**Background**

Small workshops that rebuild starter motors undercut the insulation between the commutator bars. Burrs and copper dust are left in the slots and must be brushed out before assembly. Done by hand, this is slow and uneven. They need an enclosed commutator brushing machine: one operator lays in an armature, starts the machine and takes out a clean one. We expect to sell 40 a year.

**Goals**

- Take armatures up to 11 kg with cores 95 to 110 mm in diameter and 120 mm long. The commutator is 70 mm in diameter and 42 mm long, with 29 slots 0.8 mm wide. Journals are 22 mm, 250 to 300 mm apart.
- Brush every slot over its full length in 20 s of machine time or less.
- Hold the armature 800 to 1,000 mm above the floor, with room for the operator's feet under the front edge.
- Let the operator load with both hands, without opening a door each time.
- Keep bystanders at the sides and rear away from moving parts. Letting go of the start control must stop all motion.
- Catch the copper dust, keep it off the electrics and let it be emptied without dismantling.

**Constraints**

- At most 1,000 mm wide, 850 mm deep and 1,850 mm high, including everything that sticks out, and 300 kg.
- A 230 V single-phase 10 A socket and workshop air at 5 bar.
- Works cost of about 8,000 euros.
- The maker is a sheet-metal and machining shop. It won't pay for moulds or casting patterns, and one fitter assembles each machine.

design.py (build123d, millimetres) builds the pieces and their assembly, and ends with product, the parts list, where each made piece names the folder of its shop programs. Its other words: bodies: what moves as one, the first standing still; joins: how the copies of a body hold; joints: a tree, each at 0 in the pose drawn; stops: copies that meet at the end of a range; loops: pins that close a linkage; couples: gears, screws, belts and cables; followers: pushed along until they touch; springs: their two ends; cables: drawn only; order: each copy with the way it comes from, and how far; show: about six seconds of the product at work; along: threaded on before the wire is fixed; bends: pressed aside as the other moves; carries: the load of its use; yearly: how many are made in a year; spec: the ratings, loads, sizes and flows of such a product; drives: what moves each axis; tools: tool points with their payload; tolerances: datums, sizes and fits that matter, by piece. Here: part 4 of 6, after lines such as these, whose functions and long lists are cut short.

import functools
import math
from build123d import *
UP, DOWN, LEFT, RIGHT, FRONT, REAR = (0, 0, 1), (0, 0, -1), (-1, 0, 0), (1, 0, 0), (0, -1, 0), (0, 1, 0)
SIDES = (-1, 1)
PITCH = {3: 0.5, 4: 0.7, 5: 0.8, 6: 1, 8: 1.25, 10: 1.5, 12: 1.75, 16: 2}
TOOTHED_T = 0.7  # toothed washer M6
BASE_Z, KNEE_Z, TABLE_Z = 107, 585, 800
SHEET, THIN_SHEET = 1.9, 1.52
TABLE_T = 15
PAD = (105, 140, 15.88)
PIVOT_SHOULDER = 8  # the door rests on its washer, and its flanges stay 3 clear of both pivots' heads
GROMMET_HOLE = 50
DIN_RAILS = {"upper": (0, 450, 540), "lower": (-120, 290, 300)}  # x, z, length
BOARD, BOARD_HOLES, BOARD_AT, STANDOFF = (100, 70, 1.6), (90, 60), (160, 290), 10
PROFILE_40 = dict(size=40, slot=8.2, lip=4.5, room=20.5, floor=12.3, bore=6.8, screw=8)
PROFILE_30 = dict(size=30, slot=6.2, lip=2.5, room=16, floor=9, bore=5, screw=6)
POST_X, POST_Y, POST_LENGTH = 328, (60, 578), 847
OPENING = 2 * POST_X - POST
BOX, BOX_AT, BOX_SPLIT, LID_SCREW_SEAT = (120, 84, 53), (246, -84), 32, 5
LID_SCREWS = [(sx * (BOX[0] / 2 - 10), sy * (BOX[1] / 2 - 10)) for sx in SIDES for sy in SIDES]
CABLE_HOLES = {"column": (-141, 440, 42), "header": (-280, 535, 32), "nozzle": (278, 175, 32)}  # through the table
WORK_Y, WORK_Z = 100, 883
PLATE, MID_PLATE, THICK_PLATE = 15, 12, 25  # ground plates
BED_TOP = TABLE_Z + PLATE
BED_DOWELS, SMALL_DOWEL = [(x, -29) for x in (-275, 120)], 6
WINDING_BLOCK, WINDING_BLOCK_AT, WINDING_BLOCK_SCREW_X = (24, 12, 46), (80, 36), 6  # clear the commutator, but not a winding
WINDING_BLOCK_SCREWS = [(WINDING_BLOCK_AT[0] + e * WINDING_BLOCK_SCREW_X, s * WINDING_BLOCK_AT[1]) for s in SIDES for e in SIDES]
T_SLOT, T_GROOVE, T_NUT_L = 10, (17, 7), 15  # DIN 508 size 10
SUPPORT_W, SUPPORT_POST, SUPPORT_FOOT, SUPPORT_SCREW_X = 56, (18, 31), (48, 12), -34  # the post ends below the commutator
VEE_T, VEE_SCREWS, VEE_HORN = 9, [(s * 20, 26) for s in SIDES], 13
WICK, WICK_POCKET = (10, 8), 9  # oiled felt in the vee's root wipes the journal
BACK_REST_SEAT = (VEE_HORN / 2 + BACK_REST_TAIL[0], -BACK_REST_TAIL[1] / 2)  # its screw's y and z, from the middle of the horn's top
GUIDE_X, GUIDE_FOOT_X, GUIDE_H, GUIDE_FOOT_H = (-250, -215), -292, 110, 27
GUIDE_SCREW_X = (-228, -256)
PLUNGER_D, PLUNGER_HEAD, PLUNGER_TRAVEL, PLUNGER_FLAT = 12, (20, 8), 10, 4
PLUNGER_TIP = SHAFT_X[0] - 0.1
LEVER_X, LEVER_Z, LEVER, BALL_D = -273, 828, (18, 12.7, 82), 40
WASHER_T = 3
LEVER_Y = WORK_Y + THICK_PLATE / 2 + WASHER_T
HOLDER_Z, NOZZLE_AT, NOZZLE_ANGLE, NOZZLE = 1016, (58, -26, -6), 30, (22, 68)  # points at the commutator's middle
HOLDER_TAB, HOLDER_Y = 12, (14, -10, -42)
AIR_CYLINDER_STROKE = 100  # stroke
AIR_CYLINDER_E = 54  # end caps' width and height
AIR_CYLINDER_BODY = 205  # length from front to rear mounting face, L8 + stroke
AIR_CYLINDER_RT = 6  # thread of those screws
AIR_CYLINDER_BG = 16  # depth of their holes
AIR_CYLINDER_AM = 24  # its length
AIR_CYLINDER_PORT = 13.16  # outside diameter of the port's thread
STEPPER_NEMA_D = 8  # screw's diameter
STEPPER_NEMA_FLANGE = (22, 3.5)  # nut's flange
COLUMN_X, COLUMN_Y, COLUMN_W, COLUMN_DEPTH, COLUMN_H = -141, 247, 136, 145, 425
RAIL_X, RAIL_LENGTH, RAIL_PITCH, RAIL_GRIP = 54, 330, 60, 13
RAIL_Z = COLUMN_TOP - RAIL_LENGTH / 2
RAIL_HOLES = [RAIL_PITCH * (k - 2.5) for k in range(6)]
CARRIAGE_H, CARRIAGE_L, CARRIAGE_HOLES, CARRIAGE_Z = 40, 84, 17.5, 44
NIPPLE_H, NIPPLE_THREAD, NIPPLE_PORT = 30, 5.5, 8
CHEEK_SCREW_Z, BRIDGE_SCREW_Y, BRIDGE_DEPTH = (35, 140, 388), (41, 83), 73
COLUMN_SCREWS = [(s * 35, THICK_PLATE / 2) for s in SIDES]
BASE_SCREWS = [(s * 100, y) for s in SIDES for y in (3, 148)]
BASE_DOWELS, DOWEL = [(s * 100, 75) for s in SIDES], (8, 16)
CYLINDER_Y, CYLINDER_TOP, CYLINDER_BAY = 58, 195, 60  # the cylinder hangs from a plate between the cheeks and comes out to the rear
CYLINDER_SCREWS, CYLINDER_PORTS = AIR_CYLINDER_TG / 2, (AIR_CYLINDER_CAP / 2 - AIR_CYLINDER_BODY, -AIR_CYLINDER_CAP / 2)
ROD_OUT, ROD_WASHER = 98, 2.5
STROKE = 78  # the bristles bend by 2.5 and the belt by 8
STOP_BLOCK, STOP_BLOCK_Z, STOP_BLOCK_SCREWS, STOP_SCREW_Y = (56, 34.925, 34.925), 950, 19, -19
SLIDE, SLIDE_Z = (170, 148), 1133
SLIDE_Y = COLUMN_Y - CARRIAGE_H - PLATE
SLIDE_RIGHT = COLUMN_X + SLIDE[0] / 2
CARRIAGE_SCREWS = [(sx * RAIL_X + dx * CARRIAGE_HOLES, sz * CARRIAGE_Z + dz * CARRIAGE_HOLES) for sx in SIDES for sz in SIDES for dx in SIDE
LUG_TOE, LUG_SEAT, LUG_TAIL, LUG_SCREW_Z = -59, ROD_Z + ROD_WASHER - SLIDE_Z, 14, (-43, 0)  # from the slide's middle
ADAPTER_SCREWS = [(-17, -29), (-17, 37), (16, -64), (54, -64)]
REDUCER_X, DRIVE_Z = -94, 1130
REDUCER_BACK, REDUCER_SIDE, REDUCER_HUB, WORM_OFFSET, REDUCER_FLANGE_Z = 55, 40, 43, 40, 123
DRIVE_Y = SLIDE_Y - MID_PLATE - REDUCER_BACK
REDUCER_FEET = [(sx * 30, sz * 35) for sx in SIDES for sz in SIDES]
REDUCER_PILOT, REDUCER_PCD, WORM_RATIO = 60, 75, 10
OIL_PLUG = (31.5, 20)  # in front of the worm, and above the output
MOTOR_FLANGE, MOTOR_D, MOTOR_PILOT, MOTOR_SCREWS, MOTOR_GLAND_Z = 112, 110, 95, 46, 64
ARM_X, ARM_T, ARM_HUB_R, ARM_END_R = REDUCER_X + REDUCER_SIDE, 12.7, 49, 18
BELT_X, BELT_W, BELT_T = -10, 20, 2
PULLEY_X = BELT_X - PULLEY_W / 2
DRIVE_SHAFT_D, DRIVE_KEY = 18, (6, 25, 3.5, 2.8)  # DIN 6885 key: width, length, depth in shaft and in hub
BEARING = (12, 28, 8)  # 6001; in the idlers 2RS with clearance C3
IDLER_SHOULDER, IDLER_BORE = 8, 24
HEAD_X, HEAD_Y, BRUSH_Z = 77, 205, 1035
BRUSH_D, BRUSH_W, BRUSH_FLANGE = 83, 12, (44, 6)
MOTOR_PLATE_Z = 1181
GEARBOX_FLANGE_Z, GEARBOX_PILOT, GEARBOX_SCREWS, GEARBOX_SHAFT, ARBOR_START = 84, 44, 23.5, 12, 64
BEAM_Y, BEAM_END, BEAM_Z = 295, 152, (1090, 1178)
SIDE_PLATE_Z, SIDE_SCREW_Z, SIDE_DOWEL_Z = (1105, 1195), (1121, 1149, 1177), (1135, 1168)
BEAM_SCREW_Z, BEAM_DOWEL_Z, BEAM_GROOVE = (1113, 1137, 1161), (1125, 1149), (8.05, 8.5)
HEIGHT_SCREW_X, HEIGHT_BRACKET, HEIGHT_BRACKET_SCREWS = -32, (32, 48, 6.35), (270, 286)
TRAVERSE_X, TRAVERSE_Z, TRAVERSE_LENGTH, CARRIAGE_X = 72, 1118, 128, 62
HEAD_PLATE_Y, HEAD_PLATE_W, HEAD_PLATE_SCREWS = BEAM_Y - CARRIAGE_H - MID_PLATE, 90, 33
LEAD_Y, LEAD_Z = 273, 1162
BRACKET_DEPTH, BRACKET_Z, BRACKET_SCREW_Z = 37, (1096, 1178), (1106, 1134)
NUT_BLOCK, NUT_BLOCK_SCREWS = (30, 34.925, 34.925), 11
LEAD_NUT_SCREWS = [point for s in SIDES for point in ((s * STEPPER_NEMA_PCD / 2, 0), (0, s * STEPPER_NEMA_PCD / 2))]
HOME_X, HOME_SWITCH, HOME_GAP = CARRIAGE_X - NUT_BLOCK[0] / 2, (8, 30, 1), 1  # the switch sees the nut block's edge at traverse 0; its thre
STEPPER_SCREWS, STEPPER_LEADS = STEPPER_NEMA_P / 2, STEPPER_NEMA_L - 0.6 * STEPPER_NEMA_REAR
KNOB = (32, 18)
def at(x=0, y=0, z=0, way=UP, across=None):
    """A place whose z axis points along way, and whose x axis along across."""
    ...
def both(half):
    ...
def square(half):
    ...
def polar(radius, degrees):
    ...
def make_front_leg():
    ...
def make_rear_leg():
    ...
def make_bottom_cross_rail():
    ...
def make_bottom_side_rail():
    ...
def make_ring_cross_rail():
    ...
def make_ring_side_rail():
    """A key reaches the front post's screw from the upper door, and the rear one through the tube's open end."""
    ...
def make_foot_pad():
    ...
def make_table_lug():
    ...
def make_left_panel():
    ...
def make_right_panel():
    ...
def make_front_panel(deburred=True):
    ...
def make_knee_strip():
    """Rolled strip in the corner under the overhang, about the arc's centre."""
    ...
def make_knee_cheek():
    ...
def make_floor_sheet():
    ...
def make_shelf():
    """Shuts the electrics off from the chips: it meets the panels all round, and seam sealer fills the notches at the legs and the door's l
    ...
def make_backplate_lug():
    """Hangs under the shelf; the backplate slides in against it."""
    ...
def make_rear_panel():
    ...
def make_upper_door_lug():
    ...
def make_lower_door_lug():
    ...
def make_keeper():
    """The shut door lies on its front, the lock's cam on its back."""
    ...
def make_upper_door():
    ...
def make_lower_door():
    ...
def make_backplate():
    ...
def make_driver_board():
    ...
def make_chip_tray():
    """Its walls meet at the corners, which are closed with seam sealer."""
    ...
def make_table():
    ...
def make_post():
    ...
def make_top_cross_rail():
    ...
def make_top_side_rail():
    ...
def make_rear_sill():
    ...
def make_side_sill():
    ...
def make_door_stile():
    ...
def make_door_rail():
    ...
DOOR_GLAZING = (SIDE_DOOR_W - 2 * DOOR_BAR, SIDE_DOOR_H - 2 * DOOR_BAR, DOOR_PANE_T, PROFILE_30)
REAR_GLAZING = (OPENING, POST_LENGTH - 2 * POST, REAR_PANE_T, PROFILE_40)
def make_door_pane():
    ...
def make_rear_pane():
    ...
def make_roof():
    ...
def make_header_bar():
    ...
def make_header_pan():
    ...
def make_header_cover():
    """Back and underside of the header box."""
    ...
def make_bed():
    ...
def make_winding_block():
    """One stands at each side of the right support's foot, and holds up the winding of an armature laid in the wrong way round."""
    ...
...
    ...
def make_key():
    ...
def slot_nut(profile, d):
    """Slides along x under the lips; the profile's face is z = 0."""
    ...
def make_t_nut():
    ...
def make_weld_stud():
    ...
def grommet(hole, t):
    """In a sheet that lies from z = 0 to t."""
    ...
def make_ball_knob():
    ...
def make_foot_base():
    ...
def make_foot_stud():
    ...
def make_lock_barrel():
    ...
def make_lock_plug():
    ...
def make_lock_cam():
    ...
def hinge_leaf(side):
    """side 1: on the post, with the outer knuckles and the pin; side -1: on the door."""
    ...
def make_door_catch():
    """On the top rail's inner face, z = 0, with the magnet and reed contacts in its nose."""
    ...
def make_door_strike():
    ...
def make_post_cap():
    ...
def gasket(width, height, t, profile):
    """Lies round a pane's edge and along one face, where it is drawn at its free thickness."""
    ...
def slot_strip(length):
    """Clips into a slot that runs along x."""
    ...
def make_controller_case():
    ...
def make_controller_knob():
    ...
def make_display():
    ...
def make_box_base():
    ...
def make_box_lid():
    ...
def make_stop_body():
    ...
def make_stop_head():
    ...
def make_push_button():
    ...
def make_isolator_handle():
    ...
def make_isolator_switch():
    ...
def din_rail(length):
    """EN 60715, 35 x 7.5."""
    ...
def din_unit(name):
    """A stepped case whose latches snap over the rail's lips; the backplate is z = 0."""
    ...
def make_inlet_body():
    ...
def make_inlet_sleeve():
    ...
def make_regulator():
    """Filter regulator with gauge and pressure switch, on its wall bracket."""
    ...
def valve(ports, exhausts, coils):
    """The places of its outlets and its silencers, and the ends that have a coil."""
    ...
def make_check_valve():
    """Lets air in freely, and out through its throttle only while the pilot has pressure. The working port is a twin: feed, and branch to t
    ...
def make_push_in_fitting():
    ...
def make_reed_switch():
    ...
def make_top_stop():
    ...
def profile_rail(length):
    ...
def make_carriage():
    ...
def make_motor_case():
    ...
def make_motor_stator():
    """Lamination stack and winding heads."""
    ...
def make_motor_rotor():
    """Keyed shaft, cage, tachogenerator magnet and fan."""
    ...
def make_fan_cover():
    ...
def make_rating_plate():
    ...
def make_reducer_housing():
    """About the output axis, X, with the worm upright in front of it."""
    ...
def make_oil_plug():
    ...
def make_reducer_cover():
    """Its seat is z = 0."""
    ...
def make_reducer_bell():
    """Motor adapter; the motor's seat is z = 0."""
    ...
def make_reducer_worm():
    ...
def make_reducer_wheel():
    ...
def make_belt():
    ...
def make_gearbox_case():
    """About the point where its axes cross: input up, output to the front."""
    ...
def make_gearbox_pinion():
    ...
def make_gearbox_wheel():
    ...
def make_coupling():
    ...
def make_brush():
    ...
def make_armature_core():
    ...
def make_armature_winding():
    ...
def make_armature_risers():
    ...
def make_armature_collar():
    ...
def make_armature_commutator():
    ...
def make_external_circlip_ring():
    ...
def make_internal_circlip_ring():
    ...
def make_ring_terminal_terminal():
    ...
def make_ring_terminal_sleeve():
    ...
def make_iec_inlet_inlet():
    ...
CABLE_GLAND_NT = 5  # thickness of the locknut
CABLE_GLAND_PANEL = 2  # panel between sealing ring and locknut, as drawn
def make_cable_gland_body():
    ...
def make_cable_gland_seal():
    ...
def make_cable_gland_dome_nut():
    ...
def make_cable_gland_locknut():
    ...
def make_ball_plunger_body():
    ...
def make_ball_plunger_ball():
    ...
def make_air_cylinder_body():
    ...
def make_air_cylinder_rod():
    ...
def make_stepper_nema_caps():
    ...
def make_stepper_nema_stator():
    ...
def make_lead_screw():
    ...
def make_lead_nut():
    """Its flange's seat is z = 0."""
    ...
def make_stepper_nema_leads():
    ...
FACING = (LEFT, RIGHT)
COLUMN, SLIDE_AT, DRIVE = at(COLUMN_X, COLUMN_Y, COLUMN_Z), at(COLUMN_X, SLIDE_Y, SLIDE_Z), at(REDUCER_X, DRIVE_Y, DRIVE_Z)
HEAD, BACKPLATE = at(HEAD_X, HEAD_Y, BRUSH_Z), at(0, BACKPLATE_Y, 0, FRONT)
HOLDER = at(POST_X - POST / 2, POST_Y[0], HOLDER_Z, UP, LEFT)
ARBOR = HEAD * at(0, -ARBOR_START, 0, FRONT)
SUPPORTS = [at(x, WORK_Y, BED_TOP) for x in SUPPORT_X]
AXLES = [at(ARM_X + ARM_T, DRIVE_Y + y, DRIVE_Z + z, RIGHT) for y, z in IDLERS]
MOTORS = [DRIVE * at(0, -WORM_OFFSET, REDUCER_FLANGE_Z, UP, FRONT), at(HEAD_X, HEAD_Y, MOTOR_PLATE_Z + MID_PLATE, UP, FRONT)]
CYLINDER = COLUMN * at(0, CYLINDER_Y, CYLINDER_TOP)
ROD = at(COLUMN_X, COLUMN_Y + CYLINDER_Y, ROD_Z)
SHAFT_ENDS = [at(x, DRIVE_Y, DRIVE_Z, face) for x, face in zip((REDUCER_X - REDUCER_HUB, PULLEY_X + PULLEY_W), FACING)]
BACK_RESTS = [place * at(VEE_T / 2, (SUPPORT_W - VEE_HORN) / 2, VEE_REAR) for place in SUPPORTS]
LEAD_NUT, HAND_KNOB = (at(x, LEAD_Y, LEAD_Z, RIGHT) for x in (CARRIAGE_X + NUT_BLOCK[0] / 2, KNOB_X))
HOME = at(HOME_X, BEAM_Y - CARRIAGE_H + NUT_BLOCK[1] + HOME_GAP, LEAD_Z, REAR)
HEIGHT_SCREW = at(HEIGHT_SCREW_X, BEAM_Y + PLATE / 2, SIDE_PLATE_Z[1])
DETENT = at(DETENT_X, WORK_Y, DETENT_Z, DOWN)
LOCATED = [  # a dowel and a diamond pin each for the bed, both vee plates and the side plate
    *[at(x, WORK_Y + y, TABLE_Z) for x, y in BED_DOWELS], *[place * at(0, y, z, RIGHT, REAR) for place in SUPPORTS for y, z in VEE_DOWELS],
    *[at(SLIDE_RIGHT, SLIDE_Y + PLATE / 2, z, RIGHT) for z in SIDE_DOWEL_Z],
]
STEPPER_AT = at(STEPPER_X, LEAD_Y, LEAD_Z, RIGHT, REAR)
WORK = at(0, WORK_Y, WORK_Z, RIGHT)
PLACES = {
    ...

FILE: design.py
    "Winding block": [at(WINDING_BLOCK_AT[0], WORK_Y + s * WINDING_BLOCK_AT[1], BED_TOP) for s in SIDES],
    "Winding block screw": [at(x, WORK_Y + y, TABLE_Z, DOWN) for x, y in WINDING_BLOCK_SCREWS],
    "Small dowel": [place * at(0, 0, -DOWEL[1] / 2) for place in LOCATED[::2]],
    "Small diamond pin": [place * at(0, 0, -DOWEL[1] / 2) for place in LOCATED[1::2]],
    "Support": SUPPORTS,
    "Support nut": [place * at(SUPPORT_SCREW_X, 0, T_GROOVE[1] - PLATE) for place in SUPPORTS],
    "Support washer": [place * at(SUPPORT_SCREW_X, 0, SUPPORT_FOOT[1]) for place in SUPPORTS],
    "Support screw": [place * at(SUPPORT_SCREW_X, 0, SUPPORT_FOOT[1] + 1.6) for place in SUPPORTS],
    "Vee plate": SUPPORTS,
    "Vee screw": [place * at(VEE_T - 5.5, y, z, RIGHT) for place in SUPPORTS for y, z in VEE_SCREWS],
    "Oil wick": [place * at((VEE_T - WICK[1]) / 2, 0, VEE_APEX, RIGHT) for place in SUPPORTS],
    "Back rest": BACK_RESTS,
    "Back rest washer": [place * at(0, *BACK_REST_SEAT, REAR) for place in BACK_RESTS],
    "Back rest screw": [place * at(0, BACK_REST_SEAT[0] + 0.8, BACK_REST_SEAT[1], REAR) for place in BACK_RESTS],
    "Stop guide": [at(GUIDE_X[1], WORK_Y, BED_TOP)],
    "Guide screw": [at(x, WORK_Y, TABLE_Z, DOWN) for x in GUIDE_SCREW_X],
    "Plunger": [at(PLUNGER_TIP, WORK_Y, WORK_Z, LEFT, REAR)],
    "Plunger circlip": [at(GUIDE_X[0], WORK_Y, WORK_Z, LEFT)],
    "Plunger pin": [at(LEVER_X, WORK_Y + PLUNGER_FLAT, WORK_Z, REAR)],
    "Detent body": [DETENT],
    "Detent ball": [DETENT],
    "Stop spring": [at(GUIDE_X[1], WORK_Y, WORK_Z, RIGHT)],
    "Stop lever": [at(LEVER_X, LEVER_Y, LEVER_Z)],
    "Lever washer": [at(LEVER_X, LEVER_Y - WASHER_T, LEVER_Z, REAR)],
    "Lever pivot": [at(LEVER_X, LEVER_Y - WASHER_T, LEVER_Z, REAR)],
    "Lever stud": [at(LEVER_X, LEVER_Y + LEVER[1] / 2, LEVER_Z + LEVER[2] + 43)],
    "Lever nut": [at(LEVER_X, LEVER_Y + LEVER[1] / 2, LEVER_Z + LEVER[2])],
    "Ball knob": [at(LEVER_X, LEVER_Y + LEVER[1] / 2, LEVER_Z + LEVER[2] + 27)],
    "Nozzle holder": [HOLDER],
    "Holder nut": [HOLDER * at(way=RIGHT)],
    "Holder washer": [HOLDER * at(HOLDER_TAB, way=RIGHT)],
    "Holder screw": [HOLDER * at(HOLDER_TAB + 1.6, way=RIGHT)],
    "Nozzle": [HOLDER * at(*NOZZLE_AT, NOZZLE_WAY, REAR)],
    "Nozzle fitting": [HOLDER * at(AIR_PORT.X, HOLDER_Y[2], AIR_PORT.Z, FRONT)],
    **{f"Armature {part}": [WORK] for part in ("core", "winding", "risers", "collar", "commutator")},
    # column and slide
    "Column base": [COLUMN],
    "Base screw": [COLUMN * at(x, y) for x, y in BASE_SCREWS],
    "Base dowel": [COLUMN * at(*BASE_DOWELS[0], -PLATE - DOWEL[1] / 2)],
    "Diamond pin": [COLUMN * at(*BASE_DOWELS[1], -PLATE - DOWEL[1] / 2)],
    "Column plate": [COLUMN],
    "Column cheek": [COLUMN * at(s * CHEEK_X) for s in SIDES],
    "Column screw": [COLUMN * at(x, y, -PLATE, DOWN) for x, y in COLUMN_SCREWS + CHEEK_FEET],
    "Cheek screw": [COLUMN * at(s * (COLUMN_W / 2 + PLATE), THICK_PLATE / 2, z, face) for s, face in zip(SIDES, FACING) for z in CHEEK_SCREW_Z],
    "Column bridge": [COLUMN * at(0, 0, COLUMN_H)],
    "Bridge screw": [COLUMN * at(s * (COLUMN_W / 2 + PLATE), y, z - PLATE / 2, face) for z in BRIDGE_Z for s, face in zip(SIDES, FACING) for y in BRIDGE_SCREW_Y],
    "Cylinder plate": [COLUMN * at(0, 0, BRIDGE_Z[0])],
    "Top stop": [ROD * at(0, 0, AIR_CYLINDER_AM)],
    "Top stop nut": [COLUMN * at(0, CYLINDER_Y, COLUMN_H)],
    "Stop block": [at(COLUMN_X, COLUMN_Y, STOP_BLOCK_Z)],
    "Stop block screw": [at(COLUMN_X + s * STOP_BLOCK_SCREWS, COLUMN_Y - STOP_BLOCK[1], STOP_BLOCK_Z, FRONT) for s in SIDES],
    "Depth screw": [at(COLUMN_X, COLUMN_Y + STOP_SCREW_Y, SLIDE_Z + LUG_TOE - STROKE - 7.5)],
    "Depth nut": [at(COLUMN_X, COLUMN_Y + STOP_SCREW_Y, STOP_BLOCK_Z + STOP_BLOCK[2] / 2)],

    "Lift rail": [at(COLUMN_X + s * RAIL_X, COLUMN_Y, RAIL_Z, FRONT, UP) for s in SIDES],
    "Lift rail screw": [at(COLUMN_X + s * RAIL_X, COLUMN_Y - RAIL_GRIP, RAIL_Z + z, FRONT) for s in SIDES for z in RAIL_HOLES],
    "Lift carriage": [at(COLUMN_X + s * RAIL_X, COLUMN_Y, SLIDE_Z + e * CARRIAGE_Z, FRONT, UP) for s in SIDES for e in SIDES],
    "Grease nipple": [at(COLUMN_X + s * RAIL_X, COLUMN_Y - NIPPLE_H, SLIDE_Z + e * (CARRIAGE_Z + CARRIAGE_L / 2), (0, 0, e)) for s in SIDES for e in SIDES],
    "Cylinder body": [CYLINDER],
    "Cylinder rod": [CYLINDER * at(0, 0, ROD_OUT)],
    "Rod washer": [ROD],
    "Rod nut": [ROD * at(0, 0, ROD_WASHER + LUG_TAIL)],
    "Cylinder screw": [CYLINDER * at(x, y, PLATE) for x, y in square(CYLINDER_SCREWS)],
    "Check valve": [CYLINDER * at(0, AIR_CYLINDER_E / 2, z, REAR, way) for z, way in zip(CYLINDER_PORTS, (UP, DOWN))],
    "Reed switch": [CYLINDER * at(s * (AIR_CYLINDER_E / 2 - 1.5), 0, ROD_OUT - down - (AIR_CYLINDER_BODY + AIR_CYLINDER_STROKE) / 2, face) for s, face, down in zip(SIDES, FACING, (STROKE, 0))],
    "Slide plate": [SLIDE_AT],
    "Carriage screw": [SLIDE_AT * at(x, 6.5, z, FRONT) for x, z in CARRIAGE_SCREWS],
    "Lift lug": [SLIDE_AT * at(0, PLATE)],
    "Lug screw": [SLIDE_AT * at(0, 8.5, z, FRONT) for z in LUG_SCREW_Z],
    # belt head
    "Reducer adapter": [SLIDE_AT],
    "Adapter screw": [SLIDE_AT * at(x, -MID_PLATE, z, FRONT) for x, z in ADAPTER_SCREWS],
    "Reducer screw": [DRIVE * at(x, REDUCER_BACK + MID_PLATE, z, REAR) for x, z in REDUCER_FEET],
    "Reducer housing": [DRIVE],
    "Reducer cover": [DRIVE * at(s * REDUCER_SIDE, way=face) for s, face in zip(SIDES, FACING)],
    "Reducer bell": [DRIVE * at(0, -WORM_OFFSET, REDUCER_FLANGE_Z)],
    "Oil plug": [DRIVE * at(0, -WORM_OFFSET - OIL_PLUG[0], OIL_PLUG[1], FRONT)],
    "Reducer worm": [DRIVE * at(0, -WORM_OFFSET, across=FRONT)],
    "Reducer wheel": [DRIVE * at(way=RIGHT)],
    "Worm bearing": [DRIVE * at(0, -WORM_OFFSET, z) for z in (-41, 31)],
    "Wheel bearing": [DRIVE * at(s * 26, way=face) for s, face in zip(SIDES, FACING)],
    "Motor case": MOTORS,
    "Motor stator": MOTORS,
    "Motor rotor": MOTORS,
    "Fan cover": MOTORS,
    "Rating plate": [at(*motor.position, across=face) for motor, face in zip(MOTORS, (LEFT, FRONT))],
    "Motor bearing": [motor * at(0, 0, z) for motor in MOTORS for z in (3, 104)],
    "Motor screw": [motor * at(x, y, 8) for motor in MOTORS for x, y in square(MOTOR_SCREWS)],
    "Drive shaft": [at(DRIVE_SHAFT_X, DRIVE_Y, DRIVE_Z, RIGHT)],
    "Drive key": [at(DRIVE_SHAFT_X + z, DRIVE_Y, DRIVE_Z + DRIVE_SHAFT_D / 2 - DRIVE_KEY[2]) for z in DRIVE_KEYS],
    "Drive pulley": [at(PULLEY_X, DRIVE_Y, DRIVE_Z, RIGHT)],
    "Shaft washer": SHAFT_ENDS,
    "Shaft lock washer": [end * at(0, 0, 2) for end in SHAFT_ENDS],
    "Shaft screw": [end * at(0, 0, 3.8) for end in SHAFT_ENDS],
    "Arm plate": [at(ARM_X, DRIVE_Y, DRIVE_Z)],
    "Arm washer": [at(ARM_X + ARM_T, DRIVE_Y, DRIVE_Z, RIGHT) * at(*polar(REDUCER_PCD / 2, a)) for a in ARM_SCREW_ANGLES],
    "Arm screw": [at(ARM_X + ARM_T + 1.6, DRIVE_Y, DRIVE_Z, RIGHT) * at(*polar(REDUCER_PCD / 2, a)) for a in ARM_SCREW_ANGLES],
    "Idler axle": AXLES,
    "Axle washer": [axle * at(0, 0, -ARM_T, DOWN) for axle in AXLES],
    "Axle screw": [axle * at(0, 0, -ARM_T - 4, DOWN) for axle in AXLES],
    "Axle circlip": [axle * at(0, 0, AXLE_SEAT + 2 * BEARING[2]) for axle in AXLES],
    "Idler pulley": [axle * at(0, 0, AXLE_SEAT - IDLER_SHOULDER) for axle in AXLES],
    "Idler circlip": [axle * at(0, 0, AXLE_SEAT + 2 * BEARING[2]) for axle in AXLES],
    "Idler inner ring": [axle * at(0, 0, AXLE_SEAT + k * BEARING[2]) for axle in AXLES for k in (0, 1)],
    "Idler outer ring": [axle * at(0, 0, AXLE_SEAT + k * BEARING[2]) for axle in AXLES for k in (0, 1)],
    "Belt": [at(BELT_X, DRIVE_Y, DRIVE_Z)],
    # brush head
    "Side plate": [at(SLIDE_RIGHT, SLIDE_Y, SLIDE_Z)],
    "Side plate screw": [at(SLIDE_RIGHT + PLATE, SLIDE_Y + PLATE / 2, z, RIGHT) for z in SIDE_SCREW_Z],
    "Beam": [at(TRAVERSE_X, BEAM_Y, TRAVERSE_Z)],
    "Beam screw": [at(BEAM_SCREW_X, BEAM_Y + PLATE + 1.6, z, REAR) for z in BEAM_SCREW_Z],
    "Beam washer": [at(BEAM_SCREW_X, BEAM_Y + PLATE, z, REAR) for z in BEAM_SCREW_Z],
    "Beam dowel": [at(BEAM_SCREW_X, BEAM_Y - DOWEL[1] / 2, z, REAR) for z in BEAM_DOWEL_Z],
    "Height bracket": [at(SLIDE_RIGHT, BEAM_Y + PLATE, SIDE_PLATE_Z[1])],
    "Height bracket screw": [at(BEAM_SCREW_X, y, SIDE_PLATE_Z[1] + HEIGHT_BRACKET[2]) for y in HEIGHT_BRACKET_SCREWS],
    "Height screw": [HEIGHT_SCREW * at(0, 0, HEIGHT_BRACKET[2])],
    "Height nut": [HEIGHT_SCREW * at(0, 0, -0.1, DOWN)],
    "Home switch": [HOME],
    "Home switch nut": [at(HOME_X, BEAM_Y + PLATE, LEAD_Z, REAR)],
    "Traverse rail": [at(TRAVERSE_X, BEAM_Y, TRAVERSE_Z, FRONT)],
    "Traverse carriage": [at(CARRIAGE_X, BEAM_Y, TRAVERSE_Z, FRONT)],
    "Traverse rail screw": [at(TRAVERSE_X + x, BEAM_Y - RAIL_GRIP, TRAVERSE_Z, FRONT) for x in both(RAIL_PITCH / 2)],
    "Stepper bracket": [at(TRAVERSE_X + BRACKET_X[0], BEAM_Y, LEAD_Z)],
    "Screw bracket": [at(TRAVERSE_X + BRACKET_X[1], BEAM_Y, LEAD_Z)],
    **{f"Stepper {part}": [STEPPER_AT] for part in ("caps", "stator", "leads")},
    "Stepper screw": [STEPPER_AT * at(x, y, MID_PLATE) for x, y in square(STEPPER_SCREWS)],
    "Bracket screw": [at(TRAVERSE_X + x, BEAM_Y + PLATE, z, REAR) for x in BRACKET_X for z in BRACKET_SCREW_Z],
    "Lead screw": [STEPPER_AT],
    "Hand knob": [HAND_KNOB],
    "Knob set screw": [HAND_KNOB * at(STEPPER_NEMA_D / 2 + 12, 0, KNOB[1] / 2, RIGHT)],
    "Lead nut": [LEAD_NUT],
    "Lead nut screw": [LEAD_NUT * at(x, y, STEPPER_NEMA_FLANGE[1]) for x, y in LEAD_NUT_SCREWS],
    "Nut block": [at(CARRIAGE_X, BEAM_Y - CARRIAGE_H, LEAD_Z)],
    "Nut block screw": [at(CARRIAGE_X, HEAD_PLATE_Y + 5.5, LEAD_Z + z, FRONT) for z in both(NUT_BLOCK_SCREWS)],
    "Head plate": [at(HEAD_X, HEAD_PLATE_Y, TRAVERSE_Z)],
    "Head plate screw": [at(CARRIAGE_X + x, HEAD_PLATE_Y + 6.5, TRAVERSE_Z + z, FRONT) for x, z in square(CARRIAGE_HOLES)],
    "Motor plate": [at(HEAD_X, HEAD_Y, MOTOR_PLATE_Z)],
    "Motor plate screw": [at(HEAD_X + s * HEAD_PLATE_SCREWS, HEAD_PLATE_Y + MID_PLATE / 2, MOTOR_PLATE_Z + MID_PLATE - 6.5) for s in SIDES],
    "Coupling housing": [HEAD * at(0, 0, GEARBOX_FLANGE_Z)],
    "Housing screw": [at(HEAD_X + x, HEAD_Y + y, MOTOR_PLATE_Z + MID_PLATE - 3.5 - 5.5) for x, y in square(GEARBOX_SCREWS)],
    "Housing nut": [HEAD * at(x, y, GEARBOX_FLANGE_Z - 14, DOWN) for x, y in square(GEARBOX_SCREWS)],
    "Coupling": [HEAD * at(0, 0, GEARBOX_FLANGE_Z + 11, UP, FRONT)],
    "Gearbox case": [HEAD],
    "Gearbox pinion": [HEAD * at(across=FRONT)],
    "Gearbox wheel": [HEAD * at(way=FRONT)],
    "Pinion bearing": [HEAD * at(0, 0, z) for z in (26, GEARBOX_FLANGE_Z - 10)],
    "Spindle bearing": [HEAD * at(0, y, 0, FRONT) for y in (29, -50)],
    "Brush arbor": [ARBOR],
    "Arbor set screw": [ARBOR * at(5 + 8, 0, ARBOR_SET_SCREW, RIGHT)],
    "Brush": [ARBOR * at(0, 0, ARBOR_FACE + BRUSH_W / 2)],
    "Brush flange": [ARBOR * at(0, 0, ARBOR_FACE + BRUSH_W)],
    "Brush washer": [ARBOR * at(0, 0, ARBOR_FACE + BRUSH_W + BRUSH_FLANGE[1])],
    "Brush nut": [ARBOR * at(0, 0, ARBOR_FACE + BRUSH_W + BRUSH_FLANGE[1] + 2.5)],
}


def copies(name, piece):
    return [place * piece for place in PLACES[name]]


if __name__ == "__main__":
    assembly = Compound(children=[
        *copies("Front leg", make_front_leg()),  # Front leg
        *copies("Rear leg", make_rear_leg()),  # Rear leg
        *copies("Bottom cross rail", make_bottom_cross_rail()),  # Bottom cross rail
        *copies("Bottom side rail", make_bottom_side_rail()),  # Bottom side rail
        *copies("Ring side rail", make_ring_side_rail()),  # Ring side rail
        *copies("Ring cross rail", make_ring_cross_rail()),  # Ring cross rail
        *copies("Foot pad", make_foot_pad()),  # Foot pad
        *copies("Table lug", make_table_lug()),  # Table lug
        *copies("Floor sheet", make_floor_sheet()),  # Floor sheet
        *copies("Shelf", make_shelf()),  # Shelf
        *copies("Backplate lug", make_backplate_lug()),  # Backplate lug
        *copies("Front panel", make_front_panel()),  # Front panel
        *copies("Left panel", make_left_panel()),  # Left panel
        *copies("Right panel", make_right_panel()),  # Right panel
        *copies("Knee strip", make_knee_strip()),  # Knee strip
        *copies("Knee cheek", make_knee_cheek()),  # Knee cheek
        *copies("Upper door lug", make_upper_door_lug()),  # Upper door lug
        *copies("Lower door lug", make_lower_door_lug()),  # Lower door lug
        *copies("Keeper", make_keeper()),  # Keeper
        *copies("Rear panel", make_rear_panel()),  # Rear panel
        *copies("Rear panel screw", tapping_screw(4.8, 13)),  # Rear panel screw
        *copies("Foot base", make_foot_base()),  # Foot base
        *copies("Foot stud", make_foot_stud()),  # Foot stud
        *copies("Foot nut", nut(16, 8)),  # Foot nut
        *copies("Upper door", make_upper_door()),  # Upper door
        *copies("Lower door", make_lower_door()),  # Lower door
        *copies("Door pivot", shoulder_screw(PIVOT_SHOULDER, 6, 3)),  # Door pivot
        *copies("Door washer", ring(8.4, 16, WASHER_T)),  # Door washer
        *copies("Lock barrel", make_lock_barrel()),  # Lock barrel
        *copies("Lock plug", make_lock_plug()),  # Lock plug
        *copies("Lock cam", make_lock_cam()),  # Lock cam
        *copies("Lock nut", nut(19, 3, 22)),  # Lock nut
        *copies("Earth stud", make_weld_stud()),  # Earth stud
        *copies("Earth ring", make_ring_terminal_terminal()),  # Earth ring
        *copies("Earth sleeve", make_ring_terminal_sleeve()),  # Earth sleeve
        *copies("Earth washer", ring(6.4, 11, TOOTHED_T)),  # Earth washer
        *copies("Earth nut", nut(6, 5.2)),  # Earth nut
        *copies("Earth screw", cap_screw(6, 10)),  # Earth screw
        *copies("Chip tray", make_chip_tray()),  # Chip tray
        *copies("Cabinet grommet", grommet(GROMMET_HOLE, SHEET)),  # Cabinet grommet
        *copies("Inlet valve body", make_inlet_body()),  # Inlet valve body
        *copies("Inlet valve sleeve", make_inlet_sleeve()),  # Inlet valve sleeve
        *copies("Inlet valve nut", nut(16, 5, 22)),  # Inlet valve nut
        *copies("Isolator handle", make_isolator_handle()),  # Isolator handle
        *copies("Isolator switch", make_isolator_switch()),  # Isolator switch
        *copies("Mains inlet", make_iec_inlet_inlet()),  # Mains inlet
        *copies("Filter regulator", make_regulator()),  # Filter regulator
        *copies("Regulator screw", button_screw(4, 8)),  # Regulator screw
        *copies("Regulator nut", clinch_nut(4)),  # Regulator nut
        *copies("Backplate", make_backplate()),  # Backplate
        *copies("Backplate screw", button_screw(4, 6)),  # Backplate screw
        *copies("Backplate nut", clinch_nut(4)),  # Backplate nut
        *copies("Mounting nut", clinch_nut(4)),  # Mounting nut
        *copies("Upper mounting rail", din_rail(DIN_RAILS["upper"][2])),  # Upper mounting rail
        *copies("Lower mounting rail", din_rail(DIN_RAILS["lower"][2])),  # Lower mounting rail
        *copies("Mounting rail screw", button_screw(4, 6)),  # Mounting rail screw
        *copies("Breaker", din_unit("Breaker")),  # Breaker
        *copies("Power supply", din_unit("Power supply")),  # Power supply
        *copies("Contactor", din_unit("Contactor")),  # Contactor
        *copies("Motor relay", din_unit("Motor relay")),  # Motor relay
        *copies("Safety relay", din_unit("Safety relay")),  # Safety relay
        *copies("PLC", din_unit("PLC")),  # PLC
        *copies("Terminal row", din_unit("Terminal row")),  # Terminal row
        *copies("Stepper driver", din_unit("Stepper driver")),  # Stepper driver
        *copies("Board standoff", ring(3, 4.2, STANDOFF)),  # Board standoff
        *copies("Driver board", make_driver_board()),  # Driver board
        *copies("Board screw", button_screw(3, 6)),  # Board screw
        *copies("Lift valve", valve(both(8), both(16), SIDES)),  # Lift valve
        *copies("Blow valve", valve([0], [-16], [1])),  # Blow valve
        *copies("Valve screw", cap_screw(4, 25)),  # Valve screw
        *copies("Table", make_table()),  # Table
        *copies("Table screw", sunk_screw(10, 30)),  # Table screw
        *copies("Column bush", grommet(CABLE_HOLES["column"][2], TABLE_T)),  # Column bush
        *copies("Table bush", grommet(CABLE_HOLES["header"][2], TABLE_T)),  # Table bush
        *copies("Post", make_post()),  # Post
        *copies("Post screw", sunk_screw(8, 35)),  # Post screw
        *copies("Post cap", make_post_cap()),  # Post cap
        *copies("Top cross rail", make_top_cross_rail()),  # Top cross rail
        *copies("Top side rail", make_top_side_rail()),  # Top side rail
        *copies("Top rail screw", cap_screw(8, 25)),  # Top rail screw
        *copies("Rear sill", make_rear_sill()),  # Rear sill
        *copies("Rear sill screw", cap_screw(8, 16)),  # Rear sill screw
        *copies("Side sill", make_side_sill()),  # Side sill
        *copies("Side sill screw", cap_screw(6, 16)),  # Side sill screw
        *copies("Rear pane", make_rear_pane()),  # Rear pane
        *copies("Rear gasket", gasket(*REAR_GLAZING)),  # Rear gasket
        *copies("Post strip", slot_strip(POST_LENGTH)),  # Post strip
        *copies("Rail strip", slot_strip(OPENING)),  # Rail strip
        *copies("Roof", make_roof()),  # Roof
        *copies("Roof nut", slot_nut(PROFILE_40, 5)),  # Roof nut
        *copies("Roof screw", button_screw(5, 12)),  # Roof screw
        *copies("Door stile", make_door_stile()),  # Door stile
        *copies("Door rail", make_door_rail()),  # Door rail
        *copies("Door corner screw", cap_screw(6, 20)),  # Door corner screw
        *copies("Door pane", make_door_pane()),  # Door pane
        *copies("Door gasket", gasket(*DOOR_GLAZING)),  # Door gasket
        *copies("Hinge post leaf", hinge_leaf(1)),  # Hinge post leaf
        *copies("Hinge door leaf", hinge_leaf(-1)),  # Hinge door leaf
        *copies("Hinge post nut", slot_nut(PROFILE_40, 6)),  # Hinge post nut
        *copies("Hinge door nut", slot_nut(PROFILE_30, 6)),  # Hinge door nut
        *copies("Hinge post screw", sunk_screw(6, 16)),  # Hinge post screw
        *copies("Hinge door screw", sunk_screw(6, 14)),  # Hinge door screw
        *copies("Door catch", make_door_catch()),  # Door catch
        *copies("Catch nut", slot_nut(PROFILE_40, 5)),  # Catch nut
        *copies("Catch screw", cap_screw(5, 20)),  # Catch screw
        *copies("Door strike", make_door_strike()),  # Door strike
        *copies("Strike nut", slot_nut(PROFILE_30, 5)),  # Strike nut
        *copies("Strike screw", sunk_screw(5, 12)),  # Strike screw
        *copies("Trunk clip", cable_clip(20)),  # Trunk clip
        *copies("Clip nut", slot_nut(PROFILE_40, 5)),  # Clip nut
        *copies("Motor cable clip", cable_clip(14)),  # Motor cable clip
        *copies("Stepper cable clip", cable_clip(5)),  # Stepper cable clip
        *copies("Clip screw", button_screw(5, 12)),  # Clip screw
        *copies("Header pan", make_header_pan()),  # Header pan
        *copies("Header nut", slot_nut(PROFILE_40, 5)),  # Header nut
        *copies("Header screw", button_screw(5, 12)),  # Header screw
        *copies("Header bar", make_header_bar()),  # Header bar
        *copies("Header bar screw", button_screw(5, 12)),  # Header bar screw
        *copies("Header cover", make_header_cover()),  # Header cover
        *copies("Header cover screw", button_screw(3, 6)),  # Header cover screw
        *copies("Header cover nut", clinch_nut(3)),  # Header cover nut
        *copies("Gland body", make_cable_gland_body()),  # Gland body
        *copies("Gland seal", make_cable_gland_seal()),  # Gland seal
        *copies("Gland dome nut", make_cable_gland_dome_nut()),  # Gland dome nut
        *copies("Gland locknut", make_cable_gland_locknut()),  # Gland locknut
        *copies("Header grommet", grommet(30, THIN_SHEET)),  # Header grommet
        *copies("Display", make_display()),  # Display
        *copies("Speed controller", make_controller_case()),  # Speed controller
        *copies("Speed knob", make_controller_knob()),  # Speed knob
        *copies("Controller screw", button_screw(3, 8)),  # Controller screw
        *copies("Controller nut", clinch_nut(3)),  # Controller nut
        *copies("Button box base", make_box_base()),  # Button box base
        *copies("Button box screw", button_screw(5, 12)),  # Button box screw
        *copies("Button box lid", make_box_lid()),  # Button box lid
        *copies("Lid screw", cap_screw(4, 25)),  # Lid screw
        *copies("Stop button body", make_stop_body()),  # Stop button body
        *copies("Stop button head", make_stop_head()),  # Stop button head
        *copies("Stop button nut", nut(22, 6, 27)),  # Stop button nut
        *copies("Push button", make_push_button()),  # Push button
        *copies("Push button nut", nut(19, 3, 22)),  # Push button nut
        *copies("Bed", make_bed()),  # Bed
        *copies("Bed screw", cap_screw(8, 20)),  # Bed screw
        *copies("Bed end screw", cap_screw(8, 25)),  # Bed end screw
        *copies("Winding block", make_winding_block()),  # Winding block
        *copies("Winding block screw", sunk_screw(4, 25)),  # Winding block screw
        *copies("Small dowel", pin(SMALL_DOWEL, DOWEL[1])),  # Small dowel
        *copies("Small diamond pin", diamond_pin(SMALL_DOWEL)),  # Small diamond pin
        *copies("Support", make_support()),  # Support
        *copies("Support nut", make_t_nut()),  # Support nut
        *copies("Support washer", ring(8.4, 16, 1.6)),  # Support washer
        *copies("Support screw", cap_screw(8, 25)),  # Support screw
        *copies("Vee plate", make_vee_plate()),  # Vee plate
        *copies("Vee screw", cap_screw(5, 16)),  # Vee screw
        *copies("Oil wick", pin(*WICK)),  # Oil wick
        *copies("Back rest", make_back_rest()),  # Back rest
        *copies("Back rest washer", ring(4.3, 9, 0.8)),  # Back rest washer
        *copies("Back rest screw", cap_screw(4, 12)),  # Back rest screw
        *copies("Stop guide", make_stop_guide()),  # Stop guide
        *copies("Guide screw", sunk_screw(6, 30)),  # Guide screw
        *copies("Plunger", make_plunger()),  # Plunger
        *copies("Plunger circlip", make_external_circlip_ring()),  # Plunger circlip
        *copies("Plunger pin", shoulder_screw(25)),  # Plunger pin
        *copies("Detent body", make_ball_plunger_body()),  # Detent body
        *copies("Detent ball", make_ball_plunger_ball()),  # Detent ball
        *copies("Stop spring", make_stop_spring()),  # Stop spring
        *copies("Stop lever", make_stop_lever()),  # Stop lever
        *copies("Lever washer", ring(8.4, 16, WASHER_T)),  # Lever washer
        *copies("Lever pivot", shoulder_screw(16)),  # Lever pivot
        *copies("Lever stud", pin(8, 55, DOWN)),  # Lever stud
        *copies("Lever nut", nut(8, 6.8)),  # Lever nut
        *copies("Ball knob", make_ball_knob()),  # Ball knob
        *copies("Nozzle holder", make_nozzle_holder()),  # Nozzle holder
        *copies("Holder nut", slot_nut(PROFILE_40, 6)),  # Holder nut
        *copies("Holder washer", ring(6.4, 18, 1.6)),  # Holder washer
        *copies("Holder screw", cap_screw(6, 25)),  # Holder screw
        *copies("Nozzle", make_nozzle()),  # Nozzle
        *copies("Nozzle fitting", make_push_in_fitting()),  # Nozzle fitting
        *copies("Armature core", make_armature_core()),  # Armature core
        *copies("Armature winding", make_armature_winding()),  # Armature winding
        *copies("Armature risers", make_armature_risers()),  # Armature risers
        *copies("Armature collar", make_armature_collar()),  # Armature collar
        *copies("Armature commutator", make_armature_commutator()),  # Armature commutator
        *copies("Column base", make_column_base()),  # Column base
        *copies("Base screw", cap_screw(10, 30)),  # Base screw
        *copies("Base dowel", pin(*DOWEL)),  # Base dowel
        *copies("Diamond pin", diamond_pin(DOWEL[0])),  # Diamond pin
        *copies("Column plate", make_column_plate()),  # Column plate
        *copies("Column cheek", make_column_cheek()),  # Column cheek
        *copies("Column screw", sunk_screw(8, 30)),  # Column screw
        *copies("Cheek screw", sunk_screw(8, 30)),  # Cheek screw
        *copies("Column bridge", make_column_bridge()),  # Column bridge
        *copies("Bridge screw", sunk_screw(6, 25)),  # Bridge screw
        *copies("Cylinder plate", make_cylinder_plate()),  # Cylinder plate
        *copies("Top stop", make_top_stop()),  # Top stop
        *copies("Top stop nut", nut(16, 8)),  # Top stop nut
        *copies("Stop block", make_stop_block()),  # Stop block
        *copies("Stop block screw", cap_screw(8, 50)),  # Stop block screw
        *copies("Depth screw", hexagon_bolt(12, 45, 7.5)),  # Depth screw
        *copies("Depth nut", nut(12, 6)),  # Depth nut
        *copies("Lift rail", profile_rail(RAIL_LENGTH)),  # Lift rail
        *copies("Lift rail screw", cap_screw(6, 25)),  # Lift rail screw
        *copies("Lift carriage", make_carriage()),  # Lift carriage
        *copies("Grease nipple", make_grease_nipple()),  # Grease nipple
        *copies("Cylinder body", make_air_cylinder_body()),  # Cylinder body
        *copies("Cylinder rod", make_air_cylinder_rod()),  # Cylinder rod
        *copies("Rod washer", ring(13, 24, ROD_WASHER)),  # Rod washer
        *copies("Rod nut", nut(12, 6)),  # Rod nut
        *copies("Cylinder screw", cap_screw(6, 30)),  # Cylinder screw
        *copies("Check valve", make_check_valve()),  # Check valve
        *copies("Reed switch", make_reed_switch()),  # Reed switch
        *copies("Slide plate", make_slide_plate()),  # Slide plate
        *copies("Carriage screw", cap_screw(6, 16)),  # Carriage screw
        *copies("Lift lug", make_lift_lug()),  # Lift lug
        *copies("Lug screw", cap_screw(8, 20)),  # Lug screw
        *copies("Reducer adapter", make_reducer_adapter()),  # Reducer adapter
        *copies("Adapter screw", cap_screw(6, 25)),  # Adapter screw
        *copies("Reducer screw", sunk_screw(6, 20)),  # Reducer screw
        *copies("Reducer housing", make_reducer_housing()),  # Reducer housing
        *copies("Reducer cover", make_reducer_cover()),  # Reducer cover
        *copies("Reducer bell", make_reducer_bell()),  # Reducer bell
        *copies("Oil plug", make_oil_plug()),  # Oil plug
        *copies("Reducer worm", make_reducer_worm()),  # Reducer worm
        *copies("Reducer wheel", make_reducer_wheel()),  # Reducer wheel
        *copies("Worm bearing", ring(17, 35, 10)),  # Worm bearing
        *copies("Wheel bearing", ring(30, 55, 13)),  # Wheel bearing
        *copies("Motor case", make_motor_case()),  # Motor case
        *copies("Motor stator", make_motor_stator()),  # Motor stator
        *copies("Motor rotor", make_motor_rotor()),  # Motor rotor
        *copies("Fan cover", make_fan_cover()),  # Fan cover
        *copies("Rating plate", make_rating_plate()),  # Rating plate
        *copies("Motor bearing", ring(15, 35, 10)),  # Motor bearing
        *copies("Motor screw", cap_screw(8, 18)),  # Motor screw
        *copies("Drive shaft", make_drive_shaft()),  # Drive shaft
        *copies("Drive key", make_key()),  # Drive key
        *copies("Drive pulley", make_drive_pulley()),  # Drive pulley
        *copies("Shaft washer", ring(6.6, 24, 2)),  # Shaft washer
        *copies("Shaft lock washer", ring(6.5, 10.8, 1.8)),  # Shaft lock washer
        *copies("Shaft screw", cap_screw(6, 16)),  # Shaft screw
        *copies("Arm plate", make_arm_plate()),  # Arm plate
        *copies("Arm washer", ring(6.4, 12, 1.6)),  # Arm washer
        *copies("Arm screw", cap_screw(6, 25)),  # Arm screw
        *copies("Idler axle", make_idler_axle()),  # Idler axle
        *copies("Axle washer", ring(8.4, 21, 4)),  # Axle washer
        *copies("Axle screw", cap_screw(8, 25)),  # Axle screw
        *copies("Axle circlip", make_external_circlip_ring()),  # Axle circlip
        *copies("Idler pulley", make_idler_pulley()),  # Idler pulley
        *copies("Idler circlip", make_internal_circlip_ring()),  # Idler circlip
        *copies("Idler inner ring", ring(BEARING[0], 17.1, BEARING[2])),  # Idler inner ring
        *copies("Idler outer ring", ring(17.3, *BEARING[1:])),  # Idler outer ring
        *copies("Belt", make_belt()),  # Belt
        *copies("Side plate", make_side_plate()),  # Side plate
        *copies("Side plate screw", cap_screw(6, 30)),  # Side plate screw
        *copies("Beam", make_beam()),  # Beam
        *copies("Beam screw", cap_screw(6, 30)),  # Beam screw
        *copies("Beam washer", ring(6.4, 12, 1.6)),  # Beam washer
        *copies("Beam dowel", pin(*DOWEL)),  # Beam dowel
        *copies("Height bracket", make_height_bracket()),  # Height bracket
        *copies("Height bracket screw", cap_screw(5, 16)),  # Height bracket screw
        *copies("Height screw", hexagon_bolt(6, 35, 4)),  # Height screw
        *copies("Height nut", lock_nut(6, 5.2, 7)),  # Height nut
        *copies("Home switch", make_home_switch()),  # Home switch
        *copies("Home switch nut", nut(8, 4)),  # Home switch nut
        *copies("Traverse rail", profile_rail(TRAVERSE_LENGTH)),  # Traverse rail
        *copies("Traverse carriage", make_carriage()),  # Traverse carriage
        *copies("Traverse rail screw", cap_screw(6, 25)),  # Traverse rail screw
        *copies("Stepper bracket", make_stepper_bracket()),  # Stepper bracket
        *copies("Stepper caps", make_stepper_nema_caps()),  # Stepper caps
        *copies("Stepper stator", make_stepper_nema_stator()),  # Stepper stator
        *copies("Stepper leads", make_stepper_nema_leads()),  # Stepper leads
        *copies("Stepper screw", cap_screw(3, 16)),  # Stepper screw
        *copies("Screw bracket", make_screw_bracket()),  # Screw bracket
        *copies("Bracket screw", cap_screw(5, 25)),  # Bracket screw
        *copies("Lead screw", make_lead_screw()),  # Lead screw
        *copies("Hand knob", make_hand_knob()),  # Hand knob
        *copies("Knob set screw", set_screw(5, 12)),  # Knob set screw
        *copies("Lead nut", make_lead_nut()),  # Lead nut
        *copies("Lead nut screw", cap_screw(3, 10)),  # Lead nut screw
        *copies("Nut block", make_nut_block()),  # Nut block
        *copies("Nut block screw", cap_screw(5, 16)),  # Nut block screw
        *copies("Head plate", make_head_plate()),  # Head plate
        *copies("Head plate screw", cap_screw(6, 12)),  # Head plate screw
        *copies("Motor plate", make_motor_plate()),  # Motor plate
        *copies("Motor plate screw", cap_screw(6, 20)),  # Motor plate screw
        *copies("Coupling housing", make_coupling_housing()),  # Coupling housing
        *copies("Housing screw", cap_screw(5, 90)),  # Housing screw
        *copies("Housing nut", lock_nut(5, 4.7, 6.2)),  # Housing nut
        *copies("Coupling", make_coupling()),  # Coupling
        *copies("Gearbox case", make_gearbox_case()),  # Gearbox case
        *copies("Gearbox pinion", make_gearbox_pinion()),  # Gearbox pinion
        *copies("Gearbox wheel", make_gearbox_wheel()),  # Gearbox wheel
        *copies("Pinion bearing", ring(*BEARING)),  # Pinion bearing
        *copies("Spindle bearing", ring(*BEARING)),  # Spindle bearing
        *copies("Brush arbor", make_brush_arbor()),  # Brush arbor
        *copies("Arbor set screw", set_screw(5, 8)),  # Arbor set screw
        *copies("Brush", make_brush()),  # Brush
        *copies("Brush flange", make_brush_flange()),  # Brush flange
        *copies("Brush washer", ring(13, 24, 2.5)),  # Brush washer
        *copies("Brush nut", lock_nut(12, 10.8, 14.4)),  # Brush nut
    ])


S235, S355, DC01, DX51D, C45 = "mild steel S235", "structural steel S355", "steel DC01", "galvanised steel DX51D", "steel C45"
ALUMINIUM, EXTRUDED, ACETAL = "aluminium 6061-T6", "aluminium 6063-T6", "acetal (POM)"
PAINT, WHITE, MOTOR_GREY, CREAM = "#92958e paint", "#d4d4da paint", "#414552 paint", "#d9cdb8 plastic"
ZINC, BLACK, NICKEL, ANODISED = "zinc steel", "blackened steel", "nickel", "anodised aluminium"

FOOT = "levelling foot M16 x 90, base 112, 800 kg"
LOCK = "cam lock 19 x 28, cam 30, black head 32"
HINGE = "hinge for profiles 40 and 30, 46 high"
INLET_VALVE = "hand slide valve 3/2 with bulkhead, quick plug and 8 mm push-in end"
ISOLATOR = "rotary main switch 2-pole 230 V 16 A, lockable, single-hole mounting"
SPEED_CONTROLLER = "panel speed controller for AC motor 120 W, 230 V, with capacitor"
BUTTON_BOX = "button box 120 x 84 x 53, three holes"
STOP_BUTTON = "emergency stop button 22 mm, 42 mm head, twist release, 2 NC"
PUSH_BUTTON = "stainless push button 19 mm, momentary, 1 NO, 24 V"
BALL_PLUNGER = "ball plunger M12 x 26, socket, steel, 30 to 55 N, with locking patch"
SHAFT_CIRCLIP = "shaft circlip DIN 471 12 x 1, groove 11.5 x 1.1"
RING_TERMINAL = "crimp ring terminal M6, red, 0.5-1.5 mm2"
ARMATURE = "starter armature 104 x 120, 29 bars"
LIFT_GUIDE = "profile rail 25 with two carriages, 330 long, 26.5 kN"
TRAVERSE_GUIDE = "profile rail and carriage 25, 128 long, 26.5 kN"
AIR_CYLINDER = "ISO air cylinder 40 x 100, magnetic piston, 754 N at 6 bar"
MOTOR = "speed-control induction motor 230 V 120 W, 1400 rpm, with tachogenerator and thermal cut-out"
STEPPER_MOTOR = "lead screw stepper motor 17 x 34, Tr8 x 2, 170 long, with flanged nut, 0.26 N m, 120 N thrust"
GLAND_M16 = "cable gland M16 x 1.5, cable 4.5 to 10 mm, nylon, IP68"
REDUCER = "worm reducer size 40, ratio 10, with input bell"
GEARBOX = "right-angle bevel gearbox, ratio 1, shafts 12"


def thread(is_male, d, start, end, pitch=None):
    return {"male": is_male, "d": d, "pitch": pitch or PITCH[d], "from": start, "to": end}


male, female = functools.partial(thread, True), functools.partial(thread, False)
CARRIAGE_THREADS = [female(6, (x, y, CARRIAGE_H), (x, y, CARRIAGE_H - 8)) for x, y in square(CARRIAGE_HOLES)]
CARRIAGE_THREADS += [female(6, (s * CARRIAGE_L / 2, 0, NIPPLE_H), (s * (CARRIAGE_L / 2 - NIPPLE_PORT), 0, NIPPLE_H)) for s in SIDES]
CYLINDER_THREADS = [female(AIR_CYLINDER_RT, (x, y, 0), (x, y, -AIR_CYLINDER_BG)) for x, y in square(CYLINDER_SCREWS)]

CYLINDER_THREADS += [female(AIR_CYLINDER_PORT, (0, AIR_CYLINDER_E / 2, z), (0, AIR_CYLINDER_E / 2 - 10, z), 1.337) for z in CYLINDER_PORTS]


def made(material, finish, *threads):
    return {"material": material, "finish": finish, **({"threads": threads} if threads else {})}


def bought(name, material, finish, grams, *threads, **words):
    return {"bought": name, "material": material, "finish": finish, "grams": grams, **({"threads": threads} if threads else {}), **words}


def slot_nut_entry(profile, d):
    return bought(f"T-slot nut for profile, slot {profile['slot']:.0f}, M{d}, steel", "steel", ZINC, 8, female(d, (0, 0, 1.5 - profile["lip"]), (0, 0, -5 - profile["lip"])))


PIECES = {
    "Front leg": made(S235, PAINT),
    "Rear leg": made(S235, PAINT),
    "Bottom cross rail": made(S235, PAINT),
    "Bottom side rail": made(S235, PAINT),
    "Ring side rail": made(S235, PAINT),
    "Ring cross rail": made(S235, PAINT),
    "Foot pad": made(S235, PAINT, female(16, (0, 0, -PAD[2] / 2), (0, 0, PAD[2] / 2))),
    "Table lug": made(S235, PAINT),
    "Floor sheet": made(DC01, PAINT),
    "Shelf": made(DC01, PAINT),
    "Backplate lug": made(S235, PAINT),
    "Front panel": made(DC01, PAINT),
    "Left panel": made(DC01, PAINT),
    "Right panel": made(DC01, PAINT),
    "Knee strip": made(DC01, PAINT),
    "Knee cheek": made(DC01, PAINT),
    "Upper door lug": made(S235, PAINT),
    "Lower door lug": made(S235, PAINT),
    "Keeper": made(S235, PAINT),
    "Rear panel": made(DC01, PAINT),
    "Rear panel screw": {"bought": "TAPPING 4.8x13"},
    "Foot base": bought(FOOT, "PA6", "black plastic", 170),
    "Foot stud": bought(FOOT, "steel", ZINC, 200, male(16, (0, 0, 10), (0, 0, 100))),
    "Foot nut": {"bought": "ISO4035 M16"},
    "Upper door": made(DC01, PAINT),
    "Lower door": made(DC01, PAINT),
    "Door pivot": bought(f"low-head shoulder screw 8 x {PIVOT_SHOULDER}, M6 x 6, with locking patch", "steel", ZINC, 7, male(6, (0, 0, 0), (0, 0, -6))),
    "Door washer": bought("nylon washer 8.4 x 16 x 3", "PA6", "white plastic", 0.5),
    "Lock barrel": bought(LOCK, "zinc die-cast", "black paint", 38, male(19, (0, 0, 0), (0, 0, -28), 1)),
    "Lock plug": bought(LOCK, "zinc die-cast", "black paint", 27),
    "Lock cam": bought(LOCK, "steel", ZINC, 11),
    "Lock nut": bought(LOCK, "steel", ZINC, 3, female(19, (0, 0, 0), (0, 0, 3), 1)),
    "Earth stud": bought("weld stud M6 x 14", "mild steel", "copper", 3, male(6, (0, 0, 1), (0, 0, 14))),
    "Earth ring": bought(RING_TERMINAL, "copper, tinned", "tin", 0.86),
    "Earth sleeve": bought(RING_TERMINAL, "pvc", "red plastic", 0.08),
    "Earth washer": bought("toothed lock washer DIN 6798 A, M6", "spring steel", ZINC, 0.35),
    "Earth nut": {"bought": "ISO4032 M6"},
    "Earth screw": {"bought": "ISO4762 M6x10"},
    "Chip tray": made(DX51D, ZINC),
    "Cabinet grommet": bought("rubber grommet 50 x 44 x 2", "rubber", "black rubber", 5),
    "Inlet valve body": bought(INLET_VALVE, "brass", "nickel", 140, male(16, (0, 0, 0), (0, 0, -14), 1.5)),
    "Inlet valve sleeve": bought(INLET_VALVE, "aluminium", "#35a9b4 paint", 45),
    "Inlet valve nut": bought(INLET_VALVE, "brass", "nickel", 9, female(16, (0, 0, 0), (0, 0, 5), 1.5)),
    "Isolator handle": bought(ISOLATOR, "PA6", "red plastic", 45, male(22, (0, 0, 0), (0, 0, -14), 1.5)),
    "Isolator switch": bought(ISOLATOR, "PA6", "black plastic", 110, female(22, (0, 0, 0), (0, 0, -13), 1.5)),
    "Mains inlet": bought("IEC appliance inlet C14, 10 A, snap-in, 2 mm panel", "pa6", "black plastic", 11),
    "Filter regulator": bought("filter regulator G1/4 with gauge, pressure switch and bracket, 10 bar", "aluminium", "light grey paint", 380),
    "Regulator screw": {"bought": "ISO7380 M4x8"},
    "Regulator nut": {"bought": "CLINCH M4"},
    "Backplate": made(DX51D, ZINC),
    "Backplate screw": {"bought": "ISO7380 M4x6"},
    "Backplate nut": {"bought": "CLINCH M4"},
    "Mounting nut": {"bought": "CLINCH M4"},
    "Upper mounting rail": bought("mounting rail EN 60715 35 x 7.5, 540 long", "steel", ZINC, 180),
    "Lower mounting rail": bought("mounting rail EN 60715 35 x 7.5, 300 long", "steel", ZINC, 100),
    "Mounting rail screw": {"bought": "ISO7380 M4x6"},
    "Breaker": bought("circuit breaker 2-pole C6, 230 V 6 A", "PA6 V0", "white plastic", 220),
    "Power supply": bought("rail power supply 230 V to 24 V 60 W", "PC V0", "grey plastic", 230),
    "Contactor": bought("contactor 9 A with mirror contact, coil 24 V DC 4 W", "PA6 V0", "grey plastic", 350),
    "Motor relay": bought("relay with socket and freewheel diode, 2 changeover contacts 230 V 8 A, coil 24 V DC 1 W", "PC V0", "#d9822b plastic", 80),
    "Safety relay": bought("two-channel safety relay with manual reset, 24 V DC 2 W", "PA6 V0", "yellow plastic", 190),
    "PLC": bought("compact PLC, 14 inputs, 10 transistor outputs, 24 V DC 8 W", "ABS V0", "dark grey plastic", 400),
    "Terminal row": bought("double-deck terminal block for rail, 32 ways, 2.5 mm2, with earth terminals", "PA6 V0", "grey plastic", 160),
    "Stepper driver": bought("stepper driver for rail, 24 V DC 1.5 A, step and direction, with stall detection", "PC V0", "black plastic", 130),
    "Board standoff": {"bought": "STANDOFF M3x10"},
    "Driver board": made("FR4", "green"),
    "Board screw": {"bought": "ISO7380 M3x6"},
    "Lift valve": bought("air solenoid valve 24 V 3 W, five ports, two coils, both outlets vented in the middle position, with push-in fittings and silencers", "aluminium", "anodised aluminium", 300),
    "Blow valve": bought("air solenoid valve 24 V 3 W, three ports, closed at rest, with push-in fittings and silencer", "aluminium", "anodised aluminium", 170),
    "Valve screw": {"bought": "ISO4762 M4x25"},
    "Table": made(S235, "#74767c paint"),
    "Table screw": {"bought": "ISO10642 M10x30"},
    "Column bush": bought("rubber cable bush 42 x 36 x 15", "rubber", "black rubber", 9),
    "Table bush": bought("rubber cable bush 32 x 26 x 15", "rubber", "black rubber", 7),
    "Post": made(EXTRUDED, ANODISED),
    "Post screw": {"bought": "ISO10642 M8x35"},
    "Post cap": bought("end cap for profile 40 x 40, with barbed plug", "PA6", "dark grey plastic", 6),
    "Top cross rail": made(EXTRUDED, ANODISED),
    "Top side rail": made(EXTRUDED, ANODISED),
    "Top rail screw": {"bought": "ISO4762 M8x25"},
    "Rear sill": made(EXTRUDED, ANODISED),
    "Rear sill screw": {"bought": "ISO4762 M8x16"},
    "Side sill": made(EXTRUDED, ANODISED),
    "Side sill screw": {"bought": "ISO4762 M6x16"},
    "Rear pane": made("acrylic", "clear"),
    "Rear gasket": bought("edge gasket for slot 8 and a pane of 6, 2.8 m", "rubber EPDM", "black rubber", 55),
    "Post strip": bought("cover strip for slot 8, 847 long", "PVC", "black plastic", 25, flexible=True),
    "Rail strip": bought("cover strip for slot 8, 616 long", "PVC", "black plastic", 18, flexible=True),
    "Roof": made(DC01, WHITE),
    "Roof nut": slot_nut_entry(PROFILE_40, 5),
    "Roof screw": {"bought": "ISO7380 M5x12"},
    "Door stile": made(EXTRUDED, ANODISED),
    "Door rail": made(EXTRUDED, ANODISED),
    "Door corner screw": {"bought": "ISO4762 M6x20"},
    "Door pane": made("acrylic", "clear"),
    "Door gasket": bought("edge gasket for slot 6 and a pane of 5, 2.3 m", "rubber EPDM", "black rubber", 18),
    "Hinge post leaf": bought(HINGE, "zinc die-cast", "grey paint", 65),
    "Hinge door leaf": bought(HINGE, "zinc die-cast", "grey paint", 50),
    "Hinge post nut": slot_nut_entry(PROFILE_40, 6),
    "Hinge door nut": slot_nut_entry(PROFILE_30, 6),
    "Hinge post screw": {"bought": "ISO10642 M6x16"},
    "Hinge door screw": {"bought": "ISO10642 M6x14"},
    "Door catch": bought("magnetic door catch with two-channel reed interlock, 24 V", "PA6", "dark grey plastic", 70),
    "Catch nut": slot_nut_entry(PROFILE_40, 5),
    "Catch screw": {"bought": "ISO4762 M5x20"},
    "Door strike": bought("coded strike for magnetic door catch", "steel", ZINC, 28),
    "Strike nut": slot_nut_entry(PROFILE_30, 5),
    "Strike screw": {"bought": "ISO10642 M5x12"},
    "Trunk clip": bought("nylon cable clip for a bundle of 20, M5", "PA6", "black plastic", 1.5),
    "Clip nut": slot_nut_entry(PROFILE_40, 5),
    "Motor cable clip": bought("nylon cable clip for a bundle of 14, M5", "PA6", "black plastic", 1.1),
    "Stepper cable clip": bought("nylon cable clip for a cable of 5, M5", "PA6", "black plastic", 0.6),
    "Clip screw": {"bought": "ISO7380 M5x12"},
    "Header pan": made(DC01, WHITE),
    "Header nut": slot_nut_entry(PROFILE_40, 5),
    "Header screw": {"bought": "ISO7380 M5x12"},
    "Header bar": made(EXTRUDED, ANODISED),
    "Header bar screw": {"bought": "ISO7380 M5x12"},
    "Header cover": made(DC01, WHITE),
    "Header cover screw": {"bought": "ISO7380 M3x6"},
    "Header cover nut": {"bought": "CLINCH M3"},
    "Gland body": bought(GLAND_M16, "pa6", "grey plastic", 3.3, male(16, (0, 0, 1), (0, 0, -7), 1.5)),
    "Gland seal": bought(GLAND_M16, "rubber", "black rubber", 1),
    "Gland dome nut": bought(GLAND_M16, "pa6", "grey plastic", 2.1),
    "Gland locknut": bought(GLAND_M16, "pa6", "grey plastic", 1.3, female(16, (0, 0, -CABLE_GLAND_PANEL), (0, 0, -CABLE_GLAND_PANEL - CABLE_GLAND_NT), 1.5)),
    "Header grommet": bought("rubber grommet 30 x 24 x 1.5", "rubber", "black rubber", 3),
    "Display": bought("panel counter and timer display 116 x 48, 24 V DC 2 W", "ABS V0", "#39424f plastic", 180),
    "Speed controller": bought(SPEED_CONTROLLER, "ABS V0", "#47444d plastic", 290),
    "Speed knob": bought(SPEED_CONTROLLER, "aluminium", "anodised aluminium", 8),
    "Controller screw": {"bought": "ISO7380 M3x8"},
    "Controller nut": {"bought": "CLINCH M3"},
    "Button box base": bought(BUTTON_BOX, "ABS V0", "black plastic", 90, *[female(4, (x, y, BOX_SPLIT), (x, y, BOX_SPLIT - 12)) for x, y in LID_SCREWS]),
    "Button box screw": {"bought": "ISO7380 M5x12"},
